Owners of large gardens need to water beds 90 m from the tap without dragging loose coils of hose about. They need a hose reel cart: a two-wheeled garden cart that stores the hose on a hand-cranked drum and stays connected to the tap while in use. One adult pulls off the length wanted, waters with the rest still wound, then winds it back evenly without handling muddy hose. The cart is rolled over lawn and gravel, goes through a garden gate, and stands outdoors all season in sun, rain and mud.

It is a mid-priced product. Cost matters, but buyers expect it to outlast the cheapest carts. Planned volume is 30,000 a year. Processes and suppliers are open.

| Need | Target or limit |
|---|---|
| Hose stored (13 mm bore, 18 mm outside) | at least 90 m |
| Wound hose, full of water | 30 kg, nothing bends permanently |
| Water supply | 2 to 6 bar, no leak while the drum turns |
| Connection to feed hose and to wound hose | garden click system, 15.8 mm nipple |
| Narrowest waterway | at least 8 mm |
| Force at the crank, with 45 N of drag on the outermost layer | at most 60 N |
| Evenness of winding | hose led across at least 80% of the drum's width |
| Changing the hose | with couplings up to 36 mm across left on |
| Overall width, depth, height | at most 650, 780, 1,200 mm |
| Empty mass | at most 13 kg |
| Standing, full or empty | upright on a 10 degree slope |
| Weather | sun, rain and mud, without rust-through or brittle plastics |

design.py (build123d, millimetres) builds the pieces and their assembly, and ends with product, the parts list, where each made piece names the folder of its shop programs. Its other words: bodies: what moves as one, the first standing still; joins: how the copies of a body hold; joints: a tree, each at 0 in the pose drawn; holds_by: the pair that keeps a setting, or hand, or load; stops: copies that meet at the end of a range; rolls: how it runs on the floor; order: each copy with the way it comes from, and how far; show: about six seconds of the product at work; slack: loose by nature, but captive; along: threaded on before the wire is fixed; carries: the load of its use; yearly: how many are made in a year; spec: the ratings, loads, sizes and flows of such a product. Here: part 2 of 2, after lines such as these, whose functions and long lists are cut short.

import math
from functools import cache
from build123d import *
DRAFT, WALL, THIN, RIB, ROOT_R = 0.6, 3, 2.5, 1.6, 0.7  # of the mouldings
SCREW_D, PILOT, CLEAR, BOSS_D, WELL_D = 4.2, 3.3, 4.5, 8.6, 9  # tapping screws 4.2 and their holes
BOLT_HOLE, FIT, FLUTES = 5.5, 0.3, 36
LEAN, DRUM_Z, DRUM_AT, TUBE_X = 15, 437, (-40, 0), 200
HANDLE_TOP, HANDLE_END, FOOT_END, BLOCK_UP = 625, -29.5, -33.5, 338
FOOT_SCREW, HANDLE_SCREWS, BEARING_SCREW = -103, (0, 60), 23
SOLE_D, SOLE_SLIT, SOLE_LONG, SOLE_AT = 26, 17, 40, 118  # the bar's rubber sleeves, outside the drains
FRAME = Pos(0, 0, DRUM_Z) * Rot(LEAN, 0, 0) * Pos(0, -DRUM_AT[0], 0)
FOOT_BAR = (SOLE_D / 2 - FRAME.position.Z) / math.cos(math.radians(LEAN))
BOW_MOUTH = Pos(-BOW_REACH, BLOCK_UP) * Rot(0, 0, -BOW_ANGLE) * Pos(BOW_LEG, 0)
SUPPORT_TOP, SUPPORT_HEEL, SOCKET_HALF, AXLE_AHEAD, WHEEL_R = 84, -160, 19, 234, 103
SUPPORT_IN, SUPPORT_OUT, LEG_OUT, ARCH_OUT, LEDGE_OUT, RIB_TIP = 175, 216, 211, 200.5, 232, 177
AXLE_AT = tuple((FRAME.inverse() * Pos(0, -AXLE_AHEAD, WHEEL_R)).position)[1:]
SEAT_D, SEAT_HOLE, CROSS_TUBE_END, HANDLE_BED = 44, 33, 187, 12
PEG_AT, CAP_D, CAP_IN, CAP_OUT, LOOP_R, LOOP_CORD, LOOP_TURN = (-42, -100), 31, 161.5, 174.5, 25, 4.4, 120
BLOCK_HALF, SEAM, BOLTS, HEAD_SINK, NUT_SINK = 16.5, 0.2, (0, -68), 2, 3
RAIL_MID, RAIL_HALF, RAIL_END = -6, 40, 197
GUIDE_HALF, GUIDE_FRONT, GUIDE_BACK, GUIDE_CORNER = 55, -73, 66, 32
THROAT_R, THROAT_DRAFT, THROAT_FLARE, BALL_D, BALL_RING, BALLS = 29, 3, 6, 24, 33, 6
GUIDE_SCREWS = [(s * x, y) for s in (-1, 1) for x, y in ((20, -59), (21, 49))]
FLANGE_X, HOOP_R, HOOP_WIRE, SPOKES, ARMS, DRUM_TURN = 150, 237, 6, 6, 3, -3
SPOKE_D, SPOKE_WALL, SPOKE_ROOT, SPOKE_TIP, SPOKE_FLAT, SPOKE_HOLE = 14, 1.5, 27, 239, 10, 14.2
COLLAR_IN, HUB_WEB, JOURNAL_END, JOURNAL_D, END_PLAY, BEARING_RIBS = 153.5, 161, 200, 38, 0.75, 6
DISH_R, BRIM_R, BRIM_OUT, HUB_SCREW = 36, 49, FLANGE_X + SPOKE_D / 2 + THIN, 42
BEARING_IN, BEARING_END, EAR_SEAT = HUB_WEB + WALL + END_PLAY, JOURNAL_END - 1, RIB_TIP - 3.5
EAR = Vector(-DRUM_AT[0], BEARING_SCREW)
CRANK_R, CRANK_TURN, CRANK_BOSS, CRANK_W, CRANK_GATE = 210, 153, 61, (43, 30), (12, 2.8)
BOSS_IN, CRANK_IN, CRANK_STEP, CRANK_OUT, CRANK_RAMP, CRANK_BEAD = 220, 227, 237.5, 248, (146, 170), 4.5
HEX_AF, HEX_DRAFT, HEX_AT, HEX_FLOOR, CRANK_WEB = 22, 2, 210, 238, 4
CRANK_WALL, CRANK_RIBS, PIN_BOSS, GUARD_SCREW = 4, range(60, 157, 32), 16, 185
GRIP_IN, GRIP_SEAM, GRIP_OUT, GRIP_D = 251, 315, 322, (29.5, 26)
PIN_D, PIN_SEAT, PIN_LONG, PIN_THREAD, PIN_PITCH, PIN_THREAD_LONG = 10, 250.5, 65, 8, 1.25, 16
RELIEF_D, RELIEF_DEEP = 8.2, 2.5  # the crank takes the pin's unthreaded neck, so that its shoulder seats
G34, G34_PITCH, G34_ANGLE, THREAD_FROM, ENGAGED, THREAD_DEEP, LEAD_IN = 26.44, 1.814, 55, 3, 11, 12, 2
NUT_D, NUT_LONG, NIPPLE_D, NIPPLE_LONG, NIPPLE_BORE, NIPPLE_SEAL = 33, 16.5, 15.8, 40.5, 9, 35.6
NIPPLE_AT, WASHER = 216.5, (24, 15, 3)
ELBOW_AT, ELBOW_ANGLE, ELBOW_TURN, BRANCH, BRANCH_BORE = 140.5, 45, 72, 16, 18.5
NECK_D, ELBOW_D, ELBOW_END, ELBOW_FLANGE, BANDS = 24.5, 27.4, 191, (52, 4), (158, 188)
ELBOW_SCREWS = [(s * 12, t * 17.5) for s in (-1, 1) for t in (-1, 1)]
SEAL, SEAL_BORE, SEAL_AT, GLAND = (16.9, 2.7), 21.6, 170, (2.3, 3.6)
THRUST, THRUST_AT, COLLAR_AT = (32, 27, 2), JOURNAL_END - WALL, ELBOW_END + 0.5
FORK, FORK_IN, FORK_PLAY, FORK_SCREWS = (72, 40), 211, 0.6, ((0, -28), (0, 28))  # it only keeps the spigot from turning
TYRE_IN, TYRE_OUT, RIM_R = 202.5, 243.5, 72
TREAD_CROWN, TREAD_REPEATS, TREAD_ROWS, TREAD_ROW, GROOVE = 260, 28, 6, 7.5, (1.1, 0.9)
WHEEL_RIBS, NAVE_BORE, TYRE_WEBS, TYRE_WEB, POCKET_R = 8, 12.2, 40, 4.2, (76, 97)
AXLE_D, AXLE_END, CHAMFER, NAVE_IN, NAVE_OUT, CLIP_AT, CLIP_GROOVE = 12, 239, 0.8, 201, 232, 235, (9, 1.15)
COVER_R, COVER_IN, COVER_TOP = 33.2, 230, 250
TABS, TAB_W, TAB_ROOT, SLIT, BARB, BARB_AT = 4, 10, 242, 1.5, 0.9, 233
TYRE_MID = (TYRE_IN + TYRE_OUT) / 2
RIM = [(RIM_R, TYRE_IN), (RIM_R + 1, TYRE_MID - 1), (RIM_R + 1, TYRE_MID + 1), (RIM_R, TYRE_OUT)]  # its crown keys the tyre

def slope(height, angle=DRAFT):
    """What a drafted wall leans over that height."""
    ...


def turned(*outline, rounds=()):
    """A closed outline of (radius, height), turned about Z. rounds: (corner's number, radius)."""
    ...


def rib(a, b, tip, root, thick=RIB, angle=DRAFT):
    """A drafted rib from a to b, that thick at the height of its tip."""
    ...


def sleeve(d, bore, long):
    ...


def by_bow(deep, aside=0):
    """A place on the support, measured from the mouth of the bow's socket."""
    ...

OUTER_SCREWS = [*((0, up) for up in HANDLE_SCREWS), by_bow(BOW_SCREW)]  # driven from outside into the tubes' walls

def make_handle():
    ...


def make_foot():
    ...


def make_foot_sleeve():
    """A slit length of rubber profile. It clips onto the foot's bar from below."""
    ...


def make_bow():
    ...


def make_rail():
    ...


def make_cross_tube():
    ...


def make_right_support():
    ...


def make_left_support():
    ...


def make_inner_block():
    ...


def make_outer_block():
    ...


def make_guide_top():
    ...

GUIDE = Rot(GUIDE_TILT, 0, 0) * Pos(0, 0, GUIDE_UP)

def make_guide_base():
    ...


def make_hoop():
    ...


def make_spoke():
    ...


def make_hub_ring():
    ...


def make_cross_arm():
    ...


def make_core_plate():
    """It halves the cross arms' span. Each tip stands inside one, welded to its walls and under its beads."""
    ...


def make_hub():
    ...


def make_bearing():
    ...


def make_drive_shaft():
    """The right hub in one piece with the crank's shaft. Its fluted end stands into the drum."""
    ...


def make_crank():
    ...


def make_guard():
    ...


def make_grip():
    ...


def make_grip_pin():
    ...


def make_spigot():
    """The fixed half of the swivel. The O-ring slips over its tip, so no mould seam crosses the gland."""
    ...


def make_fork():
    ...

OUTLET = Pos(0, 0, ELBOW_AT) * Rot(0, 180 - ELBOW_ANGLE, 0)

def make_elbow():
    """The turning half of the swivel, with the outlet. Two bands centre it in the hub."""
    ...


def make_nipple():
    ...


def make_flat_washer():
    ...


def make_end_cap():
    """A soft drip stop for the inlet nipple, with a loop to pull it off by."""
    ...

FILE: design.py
def catches():
    """The pockets in the wheel that the cover's tabs snap into, each cored through a window in the web."""
    r, top = COVER_R + BARB + FIT, BARB_AT + 1.3
    with BuildPart() as pocket:
        add(turned((r - 6, TYRE_IN), (r + 0.35, TYRE_IN), (r, top - 1.5), (r - 1.5, top), (r - 5, top)))
        add(rib((0, 0), (RIM_R, 0), TYRE_OUT, NAVE_IN, TAB_W + SLIT), mode=Mode.INTERSECT)
    return [place * pocket.part for place in PolarLocations(0, TABS, 180 / WHEEL_RIBS)]

def make_wheel():
    web, nave, seat = TYRE_IN + THIN, AXLE_D / 2 + WALL, COVER_R + FIT
    with BuildPart() as wheel:
        add(turned((0, NAVE_IN), (nave + 3, NAVE_IN), (nave + 4, TYRE_IN), *RIM, (RIM_R - 2.2, TYRE_OUT), (RIM_R - 2.7, web),
                   (nave + 0.3, web), (nave, NAVE_OUT), (0, NAVE_OUT)))
        add(turned((seat - 0.4, web), (seat, TYRE_OUT), (seat + 2.1, TYRE_OUT), (seat + THIN, web)))
        with PolarLocations(0, WHEEL_RIBS):
            add([rib((nave - 1, 0), (RIM_R - 2, 0), COVER_IN, web, 2),
                 Rot(0, 0, 180 / WHEEL_RIBS) * rib((seat + 0.5, 0), (RIM_R - 2, 0), TYRE_OUT - 2, web, 2)])
        add(catches(), mode=Mode.SUBTRACT)
        with Locations(Rot(0, 0, -90 / WHEEL_RIBS)):  # a notch to pry the cover out
            add(rib((seat - 3, 0), (seat + 3, 0), COVER_IN - 4, TYRE_OUT, 6), mode=Mode.SUBTRACT)
        with Locations((0, 0, NAVE_OUT)):
            Hole(NAVE_BORE / 2)
    return wheel.part


def make_tyre():
    step, shoulder = 360 / TREAD_REPEATS, WHEEL_R - (TYRE_OUT - TYRE_MID) ** 2 / (2 * TREAD_CROWN)
    joint = Vector(3 * TREAD_ROW, 0.75 * WHEEL_R * math.radians(step))  # a groove of the herringbone, across and around
    with BuildPart() as tyre:
        with BuildSketch(Plane.XZ) as section:
            with BuildLine():
                tread = RadiusArc((shoulder, TYRE_OUT), (shoulder, TYRE_IN), TREAD_CROWN)
                Polyline(tread @ 1, *RIM, tread @ 0)
            make_face()
            fillet(section.vertices().group_by(Axis.X)[-1], 3)
        revolve()
        with BuildSketch(Plane.XY.offset(TYRE_IN)), PolarLocations(sum(POCKET_R) / 2, TYRE_WEBS):  # pockets in the inner side
            Trapezoid(math.tau * POCKET_R[1] / TYRE_WEBS - TYRE_WEB, POCKET_R[1] - POCKET_R[0], 90 - 180 / TYRE_WEBS, rotation=90)
        extrude(amount=TYRE_OUT - TYRE_IN - TYRE_WEB, taper=DRAFT, mode=Mode.SUBTRACT)
        rows = [Rot(0, 0, step * (row % 2 + 0.2) / 2) * Pos(WHEEL_R - TREAD_CROWN, 0, TYRE_MID)
                * Rot(0, math.degrees((row - (TREAD_ROWS - 1) / 2) * TREAD_ROW / TREAD_CROWN), 0) * Pos(TREAD_CROWN, 0)
                * Rot((-1) ** row * joint.get_angle(Vector(1, 0)), 0, 0) for row in range(TREAD_ROWS)]
        with PolarLocations(0, TREAD_REPEATS), Locations(*rows):
            Box(2 * GROOVE[1], GROOVE[0], joint.length, mode=Mode.SUBTRACT)
    return tyre.part


def make_wheel_cover():
    """A dome whose skirt stands on the wheel's ribs. Slit tabs with 45 degree backs snap into the wheel's catches."""
    with BuildPart() as barb:
        add(turned((COVER_R - 0.1, COVER_IN), (COVER_R + BARB, BARB_AT - 0.6), (COVER_R + BARB, BARB_AT), (COVER_R - 0.1, BARB_AT + BARB + 0.1)))
        add(rib((0, 0), (RIM_R, 0), TAB_ROOT, COVER_IN, TAB_W + SLIT), mode=Mode.INTERSECT)
    with BuildPart() as cover:
        with BuildSketch(Plane.XZ):
            with BuildLine():
                rim = Polyline((COVER_R - 1.8, TYRE_OUT - 1.2), (COVER_R - 1.5, COVER_IN), (COVER_R - 0.1, COVER_IN), (COVER_R, BARB_AT),
                               (COVER_R - slope(TYRE_OUT - BARB_AT), TYRE_OUT))
                TangentArc((0, COVER_TOP), rim @ 1, tangent=(1, 0))
                TangentArc((0, COVER_TOP - 2), rim @ 0, tangent=(1, 0))
                Line((0, COVER_TOP), (0, COVER_TOP - 2))
            make_face()
        revolve()
        with PolarLocations(0, TABS, 180 / WHEEL_RIBS):
            add(barb.part)
            add([rib((COVER_R - 4, y), (COVER_R + 4, y), TAB_ROOT, COVER_IN, SLIT) for y in (-(TAB_W + SLIT) / 2, (TAB_W + SLIT) / 2)],
                mode=Mode.SUBTRACT)
    return cover.part


def make_axle():
    with BuildPart() as axle:
        Cylinder(AXLE_D / 2, 2 * AXLE_END)
        chamfer(axle.edges().filter_by(GeomType.CIRCLE), CHAMFER)
        with Locations((0, 0, CLIP_AT), (0, 0, -CLIP_AT - CLIP_GROOVE[1])):  # grooves for DIN 6799 clips
            add(sleeve(2 * AXLE_D, *CLIP_GROOVE), mode=Mode.SUBTRACT)
    return axle.part


def make_tapping_screw(d, long):
    head, high = 0.95 * d, 0.83 * d
    with BuildPart() as screw:
        add(turned((0, -long), (0.1 * d, -long), (d / 2, 0.8 * d - long), (d / 2, 0), (head, 0), (head, 0.48 * d), (0.62 * d, high), (0, high)))
        with Locations((0, 0, high)), PolarLocations(0, 2, angular_range=180):
            Box(d, 0.2 * d, d, mode=Mode.SUBTRACT)
    return screw.part


def make_bolt():
    with BuildPart() as bolt:
        add(turned((0, -35), (2.5, -35), (2.5, 0), (4.75, 0), (4.75, 2.75), (0, 2.75), rounds=[(4, 2.4)]))
        with BuildSketch(Plane.XY.offset(0.8)):
            RegularPolygon(1.5, 6, major_radius=False)
        extrude(amount=2, mode=Mode.SUBTRACT)
    return bolt.part


def make_nut():
    with BuildPart() as nut:
        with BuildSketch():
            RegularPolygon(4, 6, major_radius=False)
        extrude(amount=4.7)
        add(turned((0, 4.7), (3.75, 4.7), (3.2, 6.2), (0, 6.2)))
        Hole(2.5)
    return nut.part


def make_clip():
    with BuildPart() as clip:
        add(sleeve(18.5, CLIP_GROOVE[0], 1.1))
        Box(20, 7.6, 5, align=(Align.MIN, Align.CENTER, Align.CENTER), mode=Mode.SUBTRACT)
    return clip.part


def make_o_ring(bore, cord):
    with BuildPart() as ring:
        Torus((bore + cord) / 2, cord / 2)
    return ring.part


def make_ball():
    with BuildPart() as ball:
        Sphere(BALL_D / 2)
    return ball.part


# Places. On either side (-1 left, 1 right) a piece's Z points outward.
SIDES, FLIP = (-1, 1), Rot(180, 0, 0)
OUT = {-1: FLIP, 1: Location()}
SIDE = FRAME * Plane.YZ.location
DRUM = Plane((0, 0, DRUM_Z), x_dir=(0, 0, 1), z_dir=(1, 0, 0)).location * Rot(0, 0, DRUM_TURN)
CARRIAGE = FRAME * Pos(0, RAIL_MID, BLOCK_UP) * GUIDE
BALLS_AT = [CARRIAGE * place for place in PolarLocations(BALL_RING, BALLS, 90)]
CRANK, ELBOW = DRUM * Rot(0, 0, CRANK_TURN), DRUM * FLIP * Rot(0, 0, ELBOW_TURN)
SPOKES_AT = [DRUM * Rot(0, 0, k * 360 / SPOKES) * Pos(0, 0, s * FLANGE_X) for s in SIDES for k in range(SPOKES)]


def on(side, at, out=0):
    return SIDE * Pos(*at, side * out) * OUT[side]


NIPPLES = [on(-1, DRUM_AT, NIPPLE_AT), ELBOW * OUTLET * Pos(0, 0, BRANCH - ENGAGED)]

if __name__ == "__main__":
    bow, rail, inner_block, outer_block = make_bow(), make_rail(), make_inner_block(), make_outer_block()
    hoop, spoke, hub_ring, cross_arm = make_hoop(), make_spoke(), make_hub_ring(), make_cross_arm()
    bearing, nipple, flat_washer = make_bearing(), make_nipple(), make_flat_washer()
    wheel, tyre, cover, ball = make_wheel(), make_tyre(), make_wheel_cover(), make_ball()
    long_screw, short_screw = make_tapping_screw(SCREW_D, 19), make_tapping_screw(SCREW_D, 13)
    bolt, nut, clip, axle_washer = make_bolt(), make_nut(), make_clip(), sleeve(24, 13, 2.5)
    nipple_seal, foot_sleeve = make_o_ring(11.2, 2.5), make_foot_sleeve()
    bolts = [(s, (back, BLOCK_UP)) for s in SIDES for back in BOLTS]
    assembly = Compound(children=[
        SIDE * make_left_support(),  # Left support-1
        SIDE * make_right_support(),  # Right support-1
        FRAME * make_handle(),  # Handle-1
        FRAME * make_foot(),  # Foot-1
        *[on(1, (0, FOOT_BAR), s * SOLE_AT - SOLE_LONG / 2) * foot_sleeve for s in SIDES],  # Foot sleeve
        *[SIDE * Pos(0, 0, s * TUBE_X) * bow for s in SIDES],  # Bow
        *[on(1, (RAIL_MID + s * RAIL_HALF, BLOCK_UP), -RAIL_END) * rail for s in SIDES],  # Rail
        on(1, AXLE_AT, -CROSS_TUBE_END) * make_cross_tube(),  # Cross tube-1

        *[on(s, (0, BLOCK_UP), TUBE_X) * FLIP * inner_block for s in SIDES],  # Inner block
        *[on(s, (0, BLOCK_UP), TUBE_X) * outer_block for s in SIDES],  # Outer block
        *[on(s, at, TUBE_X + BLOCK_HALF - HEAD_SINK) * bolt for s, at in bolts],  # Block bolt
        *[on(s, at, TUBE_X - BLOCK_HALF + NUT_SINK) * FLIP * nut for s, at in bolts],  # Block nut
        *[on(s, at, SUPPORT_OUT) * long_screw for s in SIDES for at in OUTER_SCREWS],  # Frame screw
        *[on(s, (0, FOOT_SCREW), RIB_TIP) * FLIP * long_screw for s in SIDES],  # Foot screw
        *[on(s, (0, BEARING_SCREW), EAR_SEAT) * FLIP * short_screw for s in SIDES],  # Bearing screw
        *[on(s, DRUM_AT) * Rot(0, 0, s * EAR.get_angle(Vector(1, 0))) * bearing for s in SIDES],  # Bearing
        on(-1, PEG_AT) * Rot(0, 0, -LOOP_TURN) * make_end_cap(),  # End cap-1
        *[DRUM * Pos(0, 0, s * FLANGE_X) * hub_ring for s in SIDES],  # Hub ring
        *[place * spoke for place in SPOKES_AT],  # Spoke
        *[DRUM * Pos(0, 0, s * FLANGE_X + t * (SPOKE_WALL + HOOP_WIRE / 2)) * hoop for s in SIDES for t in SIDES],  # Hoop
        *[Pos(0, 0, DRUM_Z) * Rot(DRUM_TURN + k * 360 / ARMS, 0, 0) * cross_arm for k in range(ARMS)],  # Cross arm
        DRUM * make_core_plate(),  # Core plate-1
        DRUM * FLIP * make_hub(),  # Hub-1
        DRUM * make_drive_shaft(),  # Drive shaft-1
        *[DRUM * OUT[s] * place * Pos(0, 0, BRIM_OUT) * short_screw for s in SIDES for place in PolarLocations(HUB_SCREW, SPOKES)],  # Hub screw
        CRANK * make_crank(),  # Crank-1
        CRANK * Pos(0, 0, HEX_FLOOR + CRANK_WEB) * make_tapping_screw(5.5, 25),  # Crank screw-1
        CRANK * make_guard(),  # Guard-1
        CRANK * Pos(GUARD_SCREW, 0, CRANK_STEP - CRANK_WALL) * FLIP * short_screw,  # Guard screw-1
        CRANK * Pos(CRANK_R, 0) * make_grip(),  # Grip-1
        CRANK * Pos(CRANK_R, 0, PIN_SEAT) * make_grip_pin(),  # Grip pin-1
        on(-1, DRUM_AT, THRUST_AT - THRUST[2]) * sleeve(*THRUST),  # Thrust washer-1
        on(-1, DRUM_AT) * make_spigot(),  # Spigot-1
        on(-1, DRUM_AT) * make_fork(),  # Spigot fork-1
        *[on(-1, DRUM_AT, FORK_IN + WALL) * Pos(at) * short_screw for at in FORK_SCREWS],  # Spigot screw
        on(-1, DRUM_AT, SEAL_AT) * make_o_ring(*SEAL),  # Rotary seal-1
        ELBOW * make_elbow(),  # Elbow-1
        *[ELBOW * Pos(*at, COLLAR_IN - ELBOW_FLANGE[1] + slope(at[1])) * FLIP * short_screw for at in ELBOW_SCREWS],  # Elbow screw
        *[place * nipple for place in NIPPLES],  # Nipple
        *[place * Pos(0, 0, NUT_LONG - WALL - WASHER[2]) * flat_washer for place in NIPPLES],  # Flat washer
        *[place * Pos(0, 0, NIPPLE_SEAL) * nipple_seal for place in NIPPLES],  # Nipple seal
        CARRIAGE * make_guide_base(),  # Guide base-1
        CARRIAGE * make_guide_top(),  # Guide top-1
        *[place * ball for place in BALLS_AT],  # Ball
        *[CARRIAGE * Pos(*at, -THIN) * FLIP * short_screw for at in GUIDE_SCREWS],  # Guide screw
        on(1, AXLE_AT) * make_axle(),  # Axle-1
        *[on(s, AXLE_AT) * wheel for s in SIDES],  # Wheel
        *[on(s, AXLE_AT) * tyre for s in SIDES],  # Tyre
        *[on(s, AXLE_AT) * cover for s in SIDES],  # Wheel cover
        *[on(s, AXLE_AT, CLIP_AT - 2.5) * axle_washer for s in SIDES],  # Axle washer
        *[on(s, AXLE_AT, CLIP_AT) * clip for s in SIDES],  # Axle clip
    ])


def point(place):
    return [round(v, 4) for v in place.position]


def way(place, *direction):
    return [round(v, 6) for v in (place * Pos(*direction)).position - place.position]


def copies(name, count, first=1):
    return [f"{name}-{k}" for k in range(first, first + count)]


def put(names, start, travel, *then):
    """A step of assembly. then: further straight moves of the way out."""
    names = [names] if isinstance(names, str) else names
    return {"put": names, "path": [[v * travel for v in start], *then]} if then else {"put": names, "from": start, "travel": travel}


def made(folder, material, finish, **more):
    return {"folder": folder, "material": material, "finish": finish, **more}


def thread(male, d, pitch, place, start, end):
    return [{"male": male, "d": d, "pitch": pitch, "from": point(place * Pos(0, 0, start)), "to": point(place * Pos(0, 0, end))}]


def flange_steps(n):
    first = SPOKES * (n - 1)
    return [{"put": [f"Hub ring-{n}"]}, *[put(f"Spoke-{k + 1}", way(SPOKES_AT[k], 1, 0, 0), 20) for k in range(first, first + SPOKES)],
            put(f"Hoop-{2 * n - 1}", LEFT, 30), put(f"Hoop-{2 * n}", RIGHT, 30)]


def nipple_step(n):
    return {**put([f"{name}-{n}" for name in ("Nipple", "Flat washer", "Nipple seal")], way(NIPPLES[n - 1], 0, 0, 1), ENGAGED + 1),
            "lead": G34_PITCH, "at": point(NIPPLES[n - 1])}

def side_steps(n, s):
    out, inward, bow_way = [s, 0, 0], [-s, 0, 0], way(SIDE * BOW_MOUTH, -1, 0, 0)
    return [{**put(f"Bow-{n}", bow_way, 110), "turn": {"at": point(on(s, by_bow(0), TUBE_X)), "axis": bow_way, "angle": -10 * s}},
            put(f"Outer block-{n}", out, 30), put(copies("Block nut", 2, 2 * n - 1), inward, 20, way(FRAME, 0, 0, 100), way(FRAME, 0, 300, 0)),
            put(copies("Block bolt", 2, 2 * n - 1), out, 45), put(copies("Frame screw", 3, 3 * n - 2), out, 30),
            put(f"Foot screw-{n}", inward, 150, [0, 0, -250]),
            {"group": f"wheel {n}", "steps": [{"put": [f"Wheel-{n}"]}, {"put": [f"Tyre-{n}"], "in_place": "poured"}]},  # moulded in place
            put(f"@wheel {n}", out, 50), put(f"Axle washer-{n}", out, 15), put(f"Axle clip-{n}", way(SIDE, -1, 0, 0), 16),
            put(f"Wheel cover-{n}", out, 20)]


LEFT, RIGHT, UP, DOWN = [-1, 0, 0], [1, 0, 0], way(FRAME, 0, 0, 1), way(FRAME, 0, 0, -1)
CONNECTOR = "garden tap connector G3/4, with its washer and O-ring"
STEEL, S355, POM, ZINC, TEAL = "mild steel S235", "structural steel S355", "acetal (POM)", "zinc steel", "#14a9bf paint"
GREY, BLACK, ORANGE = "#55585a plastic", "black plastic", "#e85d20 plastic"
WELDMENT = [*copies("Hub ring", 2), *copies("Spoke", 2 * SPOKES), *copies("Hoop", 4), *copies("Cross arm", ARMS), "Core plate-1"]
STROKE = TUBE_X - BLOCK_HALF - GUIDE_HALF
product = {
    "name": "Hose reel cart",
    "yearly": 30000,
    "pieces": {
        "Left support": made("left_support", "PP-GF30", GREY),
        "Right support": made("right_support", "PP-GF30", GREY),
        "Handle": made("handle", STEEL, ZINC),
        "Foot": made("foot", STEEL, ZINC),
        "Bow": made("bow", STEEL, ZINC),
        "Rail": made("rail", STEEL, ZINC),
        "Cross tube": made("cross_tube", STEEL, ZINC),
        "Inner block": made("inner_block", "PP-GF30", GREY),
        "Outer block": made("outer_block", "PP-GF30", GREY),
        "Bearing": made("bearing", POM, BLACK),
        "End cap": made("end_cap", "TPE", "light grey plastic"),
        "Hub ring": made("hub_ring", S355, TEAL),
        "Spoke": made("spoke", STEEL, TEAL),
        "Hoop": made("hoop", STEEL, TEAL),  # its own ends are butt welded, which no join lists
        "Cross arm": made("cross_arm", S355, TEAL),
        "Core plate": made("core_plate", S355, TEAL),
        "Hub": made("hub", "PBT-GF30", BLACK),
        "Drive shaft": made("drive_shaft", "PA6-GF30", "grey plastic"),
        "Crank": made("crank", "aluminium A380", "aluminium",
                      threads=thread(False, PIN_THREAD, PIN_PITCH, Pos(CRANK_R, 0), CRANK_IN, PIN_SEAT - RELIEF_DEEP)),
        "Guard": made("guard", "PP", "#38393a plastic"),
        "Grip": made("grip", "PA6", ORANGE),
        "Grip pin": made("grip_pin", "bolt steel 23MnB4", ZINC, threads=thread(True, PIN_THREAD, PIN_PITCH, Pos(), -LEAD_IN, -PIN_THREAD_LONG)),
        "Spigot": made("spigot", POM, BLACK, threads=thread(True, G34, G34_PITCH, Pos(0, 0, NIPPLE_AT), THREAD_FROM, ENGAGED)),
        "Spigot fork": made("spigot_fork", "PA6-GF30", GREY),
        "Elbow": made("elbow", "PBT-GF30", BLACK, threads=thread(True, G34, G34_PITCH, OUTLET, BRANCH - ENGAGED + THREAD_FROM, BRANCH)),
        "Guide base": made("guide_base", "ASA", ORANGE),
        "Guide top": made("guide_top", "ASA", ORANGE),
        "Axle": made("axle", "free-cutting steel 11SMnPb30", ZINC),
        "Wheel": made("wheel", "PP", ORANGE),  # like all PP here, a UV-stabilised grade
        "Tyre": made("tyre", "TPE", "#3a3b3c plastic"),  # a tread grade of 95 Shore A
        "Wheel cover": made("wheel_cover", "PP", "grey plastic"),
        "Block bolt": {"bought": "ISO7380 M5x35", "finish": ZINC},
        "Block nut": {"bought": "ISO7040 M5"},
        **{name: {"bought": "TAPPING 4.2x19"} for name in ("Frame screw", "Foot screw")},
        **{f"{name} screw": {"bought": "TAPPING 4.2x13"} for name in ("Bearing", "Hub", "Guard", "Spigot", "Elbow", "Guide")},
        "Crank screw": {"bought": "TAPPING 5.5x25"},
        "Rotary seal": {"bought": "ORING 16.9x2.7", "material": "rubber EPDM"},  # fitted with silicone grease
        "Nipple": {"bought": CONNECTOR, "material": POM, "finish": "#2e2f30 plastic", "grams": 12,
                   "threads": thread(False, G34, G34_PITCH, Pos(), LEAD_IN, THREAD_DEEP)},
        "Flat washer": {"bought": CONNECTOR, "material": "rubber EPDM", "finish": "black rubber", "grams": 1},
        "Nipple seal": {"bought": CONNECTOR, "material": "rubber EPDM", "finish": "black rubber", "grams": 0.3},
        "Ball": {"bought": f"acetal ball {BALL_D} mm", "material": POM, "finish": BLACK, "grams": 10},
        "Thrust washer": {"bought": "PTFE washer 27x32x2", "material": "PTFE", "finish": "white plastic", "grams": 1},
        "Foot sleeve": {"bought": "slit EPDM sleeve 26x20x40", "material": "rubber EPDM", "finish": "black rubber", "grams": 8},
        "Axle washer": {"bought": "ISO7089 M12"},
        "Axle clip": {"bought": "DIN6799 9", "finish": ZINC},
    },
    "bodies": {
        "frame": ["Left support-1"],  # axle, rails and cross tube count with it, though they can spin in their sockets
        "drum": [*WELDMENT, "Hub-1", "Drive shaft-1", *copies("Hub screw", 2 * SPOKES), "Crank-1", "Crank screw-1", "Guard-1", "Guard screw-1",
                 "Grip pin-1", "Elbow-1", *copies("Elbow screw", len(ELBOW_SCREWS)), "Nipple-2", "Flat washer-2", "Nipple seal-2"],
        "grip": ["Grip-1"],
        "guide": ["Guide base-1", "Guide top-1", *copies("Guide screw", 4)],
        **{f"ball {n}": [f"Ball-{n}"] for n in range(1, BALLS + 1)},
        "left wheel": ["Wheel-1", "Tyre-1", "Wheel cover-1"],
        "right wheel": ["Wheel-2", "Tyre-2", "Wheel cover-2"],
    },
    "joins": [
        *[[f"Spoke-{k + 1}", f"Hub ring-{k // SPOKES + 1}", "weld"] for k in range(2 * SPOKES)],  # MAG, outside the ring
        *[[f"Hoop-{k // SPOKES * 2 + n}", f"Spoke-{k + 1}", "weld"] for k in range(2 * SPOKES) for n in (1, 2)],  # resistance welds
        *[[f"Cross arm-{k % ARMS + 1}", f"Spoke-{2 * k + 1}", "weld"] for k in range(2 * ARMS)],  # MAG
        *[["Core plate-1", f"Cross arm-{k + 1}", "weld"] for k in range(ARMS)],  # MAG
        *[[f"Foot sleeve-{n}", "Foot-1", "snap"] for n in (1, 2)],  # and glued
        *[[f"Tyre-{n}", f"Wheel-{n}", "overmould"] for n in (1, 2)],
        *[[f"Wheel cover-{n}", f"Wheel-{n}", "snap"] for n in (1, 2)],
        *[[f"Axle clip-{n}", "Axle-1", "snap"] for n in (1, 2)],
        ["Grip pin-1", "Crank-1", "glue"],  # thread locker
        ["End cap-1", "Left support-1", "press"],
    ],
    "joints": [
        {"name": "crank", "type": "hinge", "on": "frame", "moves": "drum", "at": point(DRUM), "axis": RIGHT,
         "holds_by": "hand"},  # there is no brake: seals and bearings only slow the drum, and an empty drum's crank may sink
        {"name": "grip", "type": "hinge", "on": "drum", "moves": "grip", "at": point(CRANK * Pos(CRANK_R, 0, GRIP_IN)), "axis": RIGHT},
        {"name": "guide", "type": "slide", "on": "frame", "moves": "guide", "at": point(CARRIAGE), "axis": RIGHT, "range": [-STROKE, STROKE]},
        *[{"name": f"ball {n}", "type": "ball", "on": "guide", "moves": f"ball {n}", "at": point(place), "axis": way(place, 0, 0, 1), "slack": True}
          for n, place in enumerate(BALLS_AT, 1)],
        *[{"name": name, "type": "hinge", "on": "frame", "moves": name, "at": point(on(s, AXLE_AT, TYRE_MID)), "axis": RIGHT}
          for s, name in zip(SIDES, ("left wheel", "right wheel"))],
    ],
    "stops": [{"joint": "guide", "at": s * STROKE, "between": ["Guide base-1", f"Inner block-{n}"]} for n, s in enumerate(SIDES, 1)],
    # It rolls only when it is tipped onto its wheels and the foot is off the ground
    "rolls": {"along": [0, -1, 0], "wheels": [["left wheel", "Tyre-1"], ["right wheel", "Tyre-2"]]},
    "order": [
        {"group": "left flange", "steps": flange_steps(1)},
        {"group": "right flange", "steps": flange_steps(2)},
        {"group": "swivel", "steps": [
            {"put": ["Hub-1"]}, put("Thrust washer-1", RIGHT, 50), put("Spigot-1", RIGHT, 80), put("Rotary seal-1", RIGHT, 25),
            put("Elbow-1", RIGHT, 45), put(copies("Elbow screw", len(ELBOW_SCREWS)), RIGHT, 45)]},
        {"group": "core", "steps": [
            {"put": ["Core plate-1"]}, *[put(f"Cross arm-{k + 1}", way(SPOKES_AT[2 * k], 1, 0, 0), 30) for k in range(ARMS)]]},
        {"group": "drum", "steps": [
            {"put": ["@left flange"]}, put("@core", RIGHT, 30), put("@right flange", RIGHT, 30),
            put("@swivel", LEFT, 50), put(copies("Hub screw", SPOKES), LEFT, 20), nipple_step(2),
            put("Drive shaft-1", RIGHT, 30), put(copies("Hub screw", SPOKES, SPOKES + 1), RIGHT, 20)]},
        {"group": "right side", "steps": [{"put": ["Right support-1"]}, put("Bearing-2", LEFT, 45), put("Bearing screw-2", LEFT, 30)]},
        {"group": "guide", "steps": [
            {"put": ["Guide base-1"]}, put(copies("Ball", BALLS), way(CARRIAGE, 0, 0, 1), 20),
            put("Guide top-1", way(CARRIAGE, 0, 0, 1), 20), put(copies("Guide screw", 4), way(CARRIAGE, 0, 0, -1), 30)]},
        {"group": "top", "steps": [
            {"put": ["Inner block-1"]}, put(copies("Rail", 2), RIGHT, 20), put("@guide", RIGHT, 260),
            put("Inner block-2", RIGHT, 20), put("Handle-1", UP, 420)]},
        {"group": "crank", "steps": [
            {"put": ["Crank-1"]}, put("Guard-1", RIGHT, 20), put("Guard screw-1", LEFT, 20),
            put("Grip-1", RIGHT, 20), put("Grip pin-1", RIGHT, 95)]},
        {"put": ["Left support-1"]}, put("End cap-1", RIGHT, 15), put("Bearing-1", RIGHT, 45), put("Bearing screw-1", RIGHT, 30),
        put("@drum", RIGHT, 70), put("Cross tube-1", RIGHT, 20), put("@right side", RIGHT, 80),
        put("Foot-1", DOWN, 140), put(copies("Foot sleeve", 2), DOWN, 30), put("@top", UP, 125), put("Axle-1", RIGHT, 450),
        *side_steps(1, -1), *side_steps(2, 1),
        put("Spigot fork-1", LEFT, SUPPORT_OUT - FORK_IN + 0.2, way(SIDE, -36, 0, 0), [-30, 0, 0]),
        put(copies("Spigot screw", len(FORK_SCREWS)), LEFT, 20), nipple_step(1),
        put("@crank", RIGHT, 35), put("Crank screw-1", RIGHT, 30),
    ],
    "show": [{"move": {"crank": 360, "grip": -360, "guide": STROKE}, "seconds": 1.5, "steady": True},
             {"move": {"crank": 1080, "grip": -1080, "guide": -STROKE}, "seconds": 3, "steady": True},
             {"move": {"crank": 1440, "grip": -1440, "guide": 0}, "seconds": 1.5, "steady": True}],
    "carries": [{"on": copies("Cross arm", ARMS), "newtons": 300}],
    "spec": {
        "size": [579, 692, 1064], "grams": 12100,
        "mates": [["Spigot-1", "G3/4"], ["Elbow-1", "G3/4"]],
        "loads": [{"joint": "crank", "newton_metres": 12.6}, {"in": "Elbow-1", "bar": 6}, {"in": "Spigot-1", "bar": 6}],
        "flows": [{"of": "water", "bar": 6, "bore": 8.5, "in": point(NIPPLES[0] * Pos(0, 0, NIPPLE_LONG - 10)),
                   "out": point(NIPPLES[1] * Pos(0, 0, NIPPLE_LONG - 10))}],
    },
}
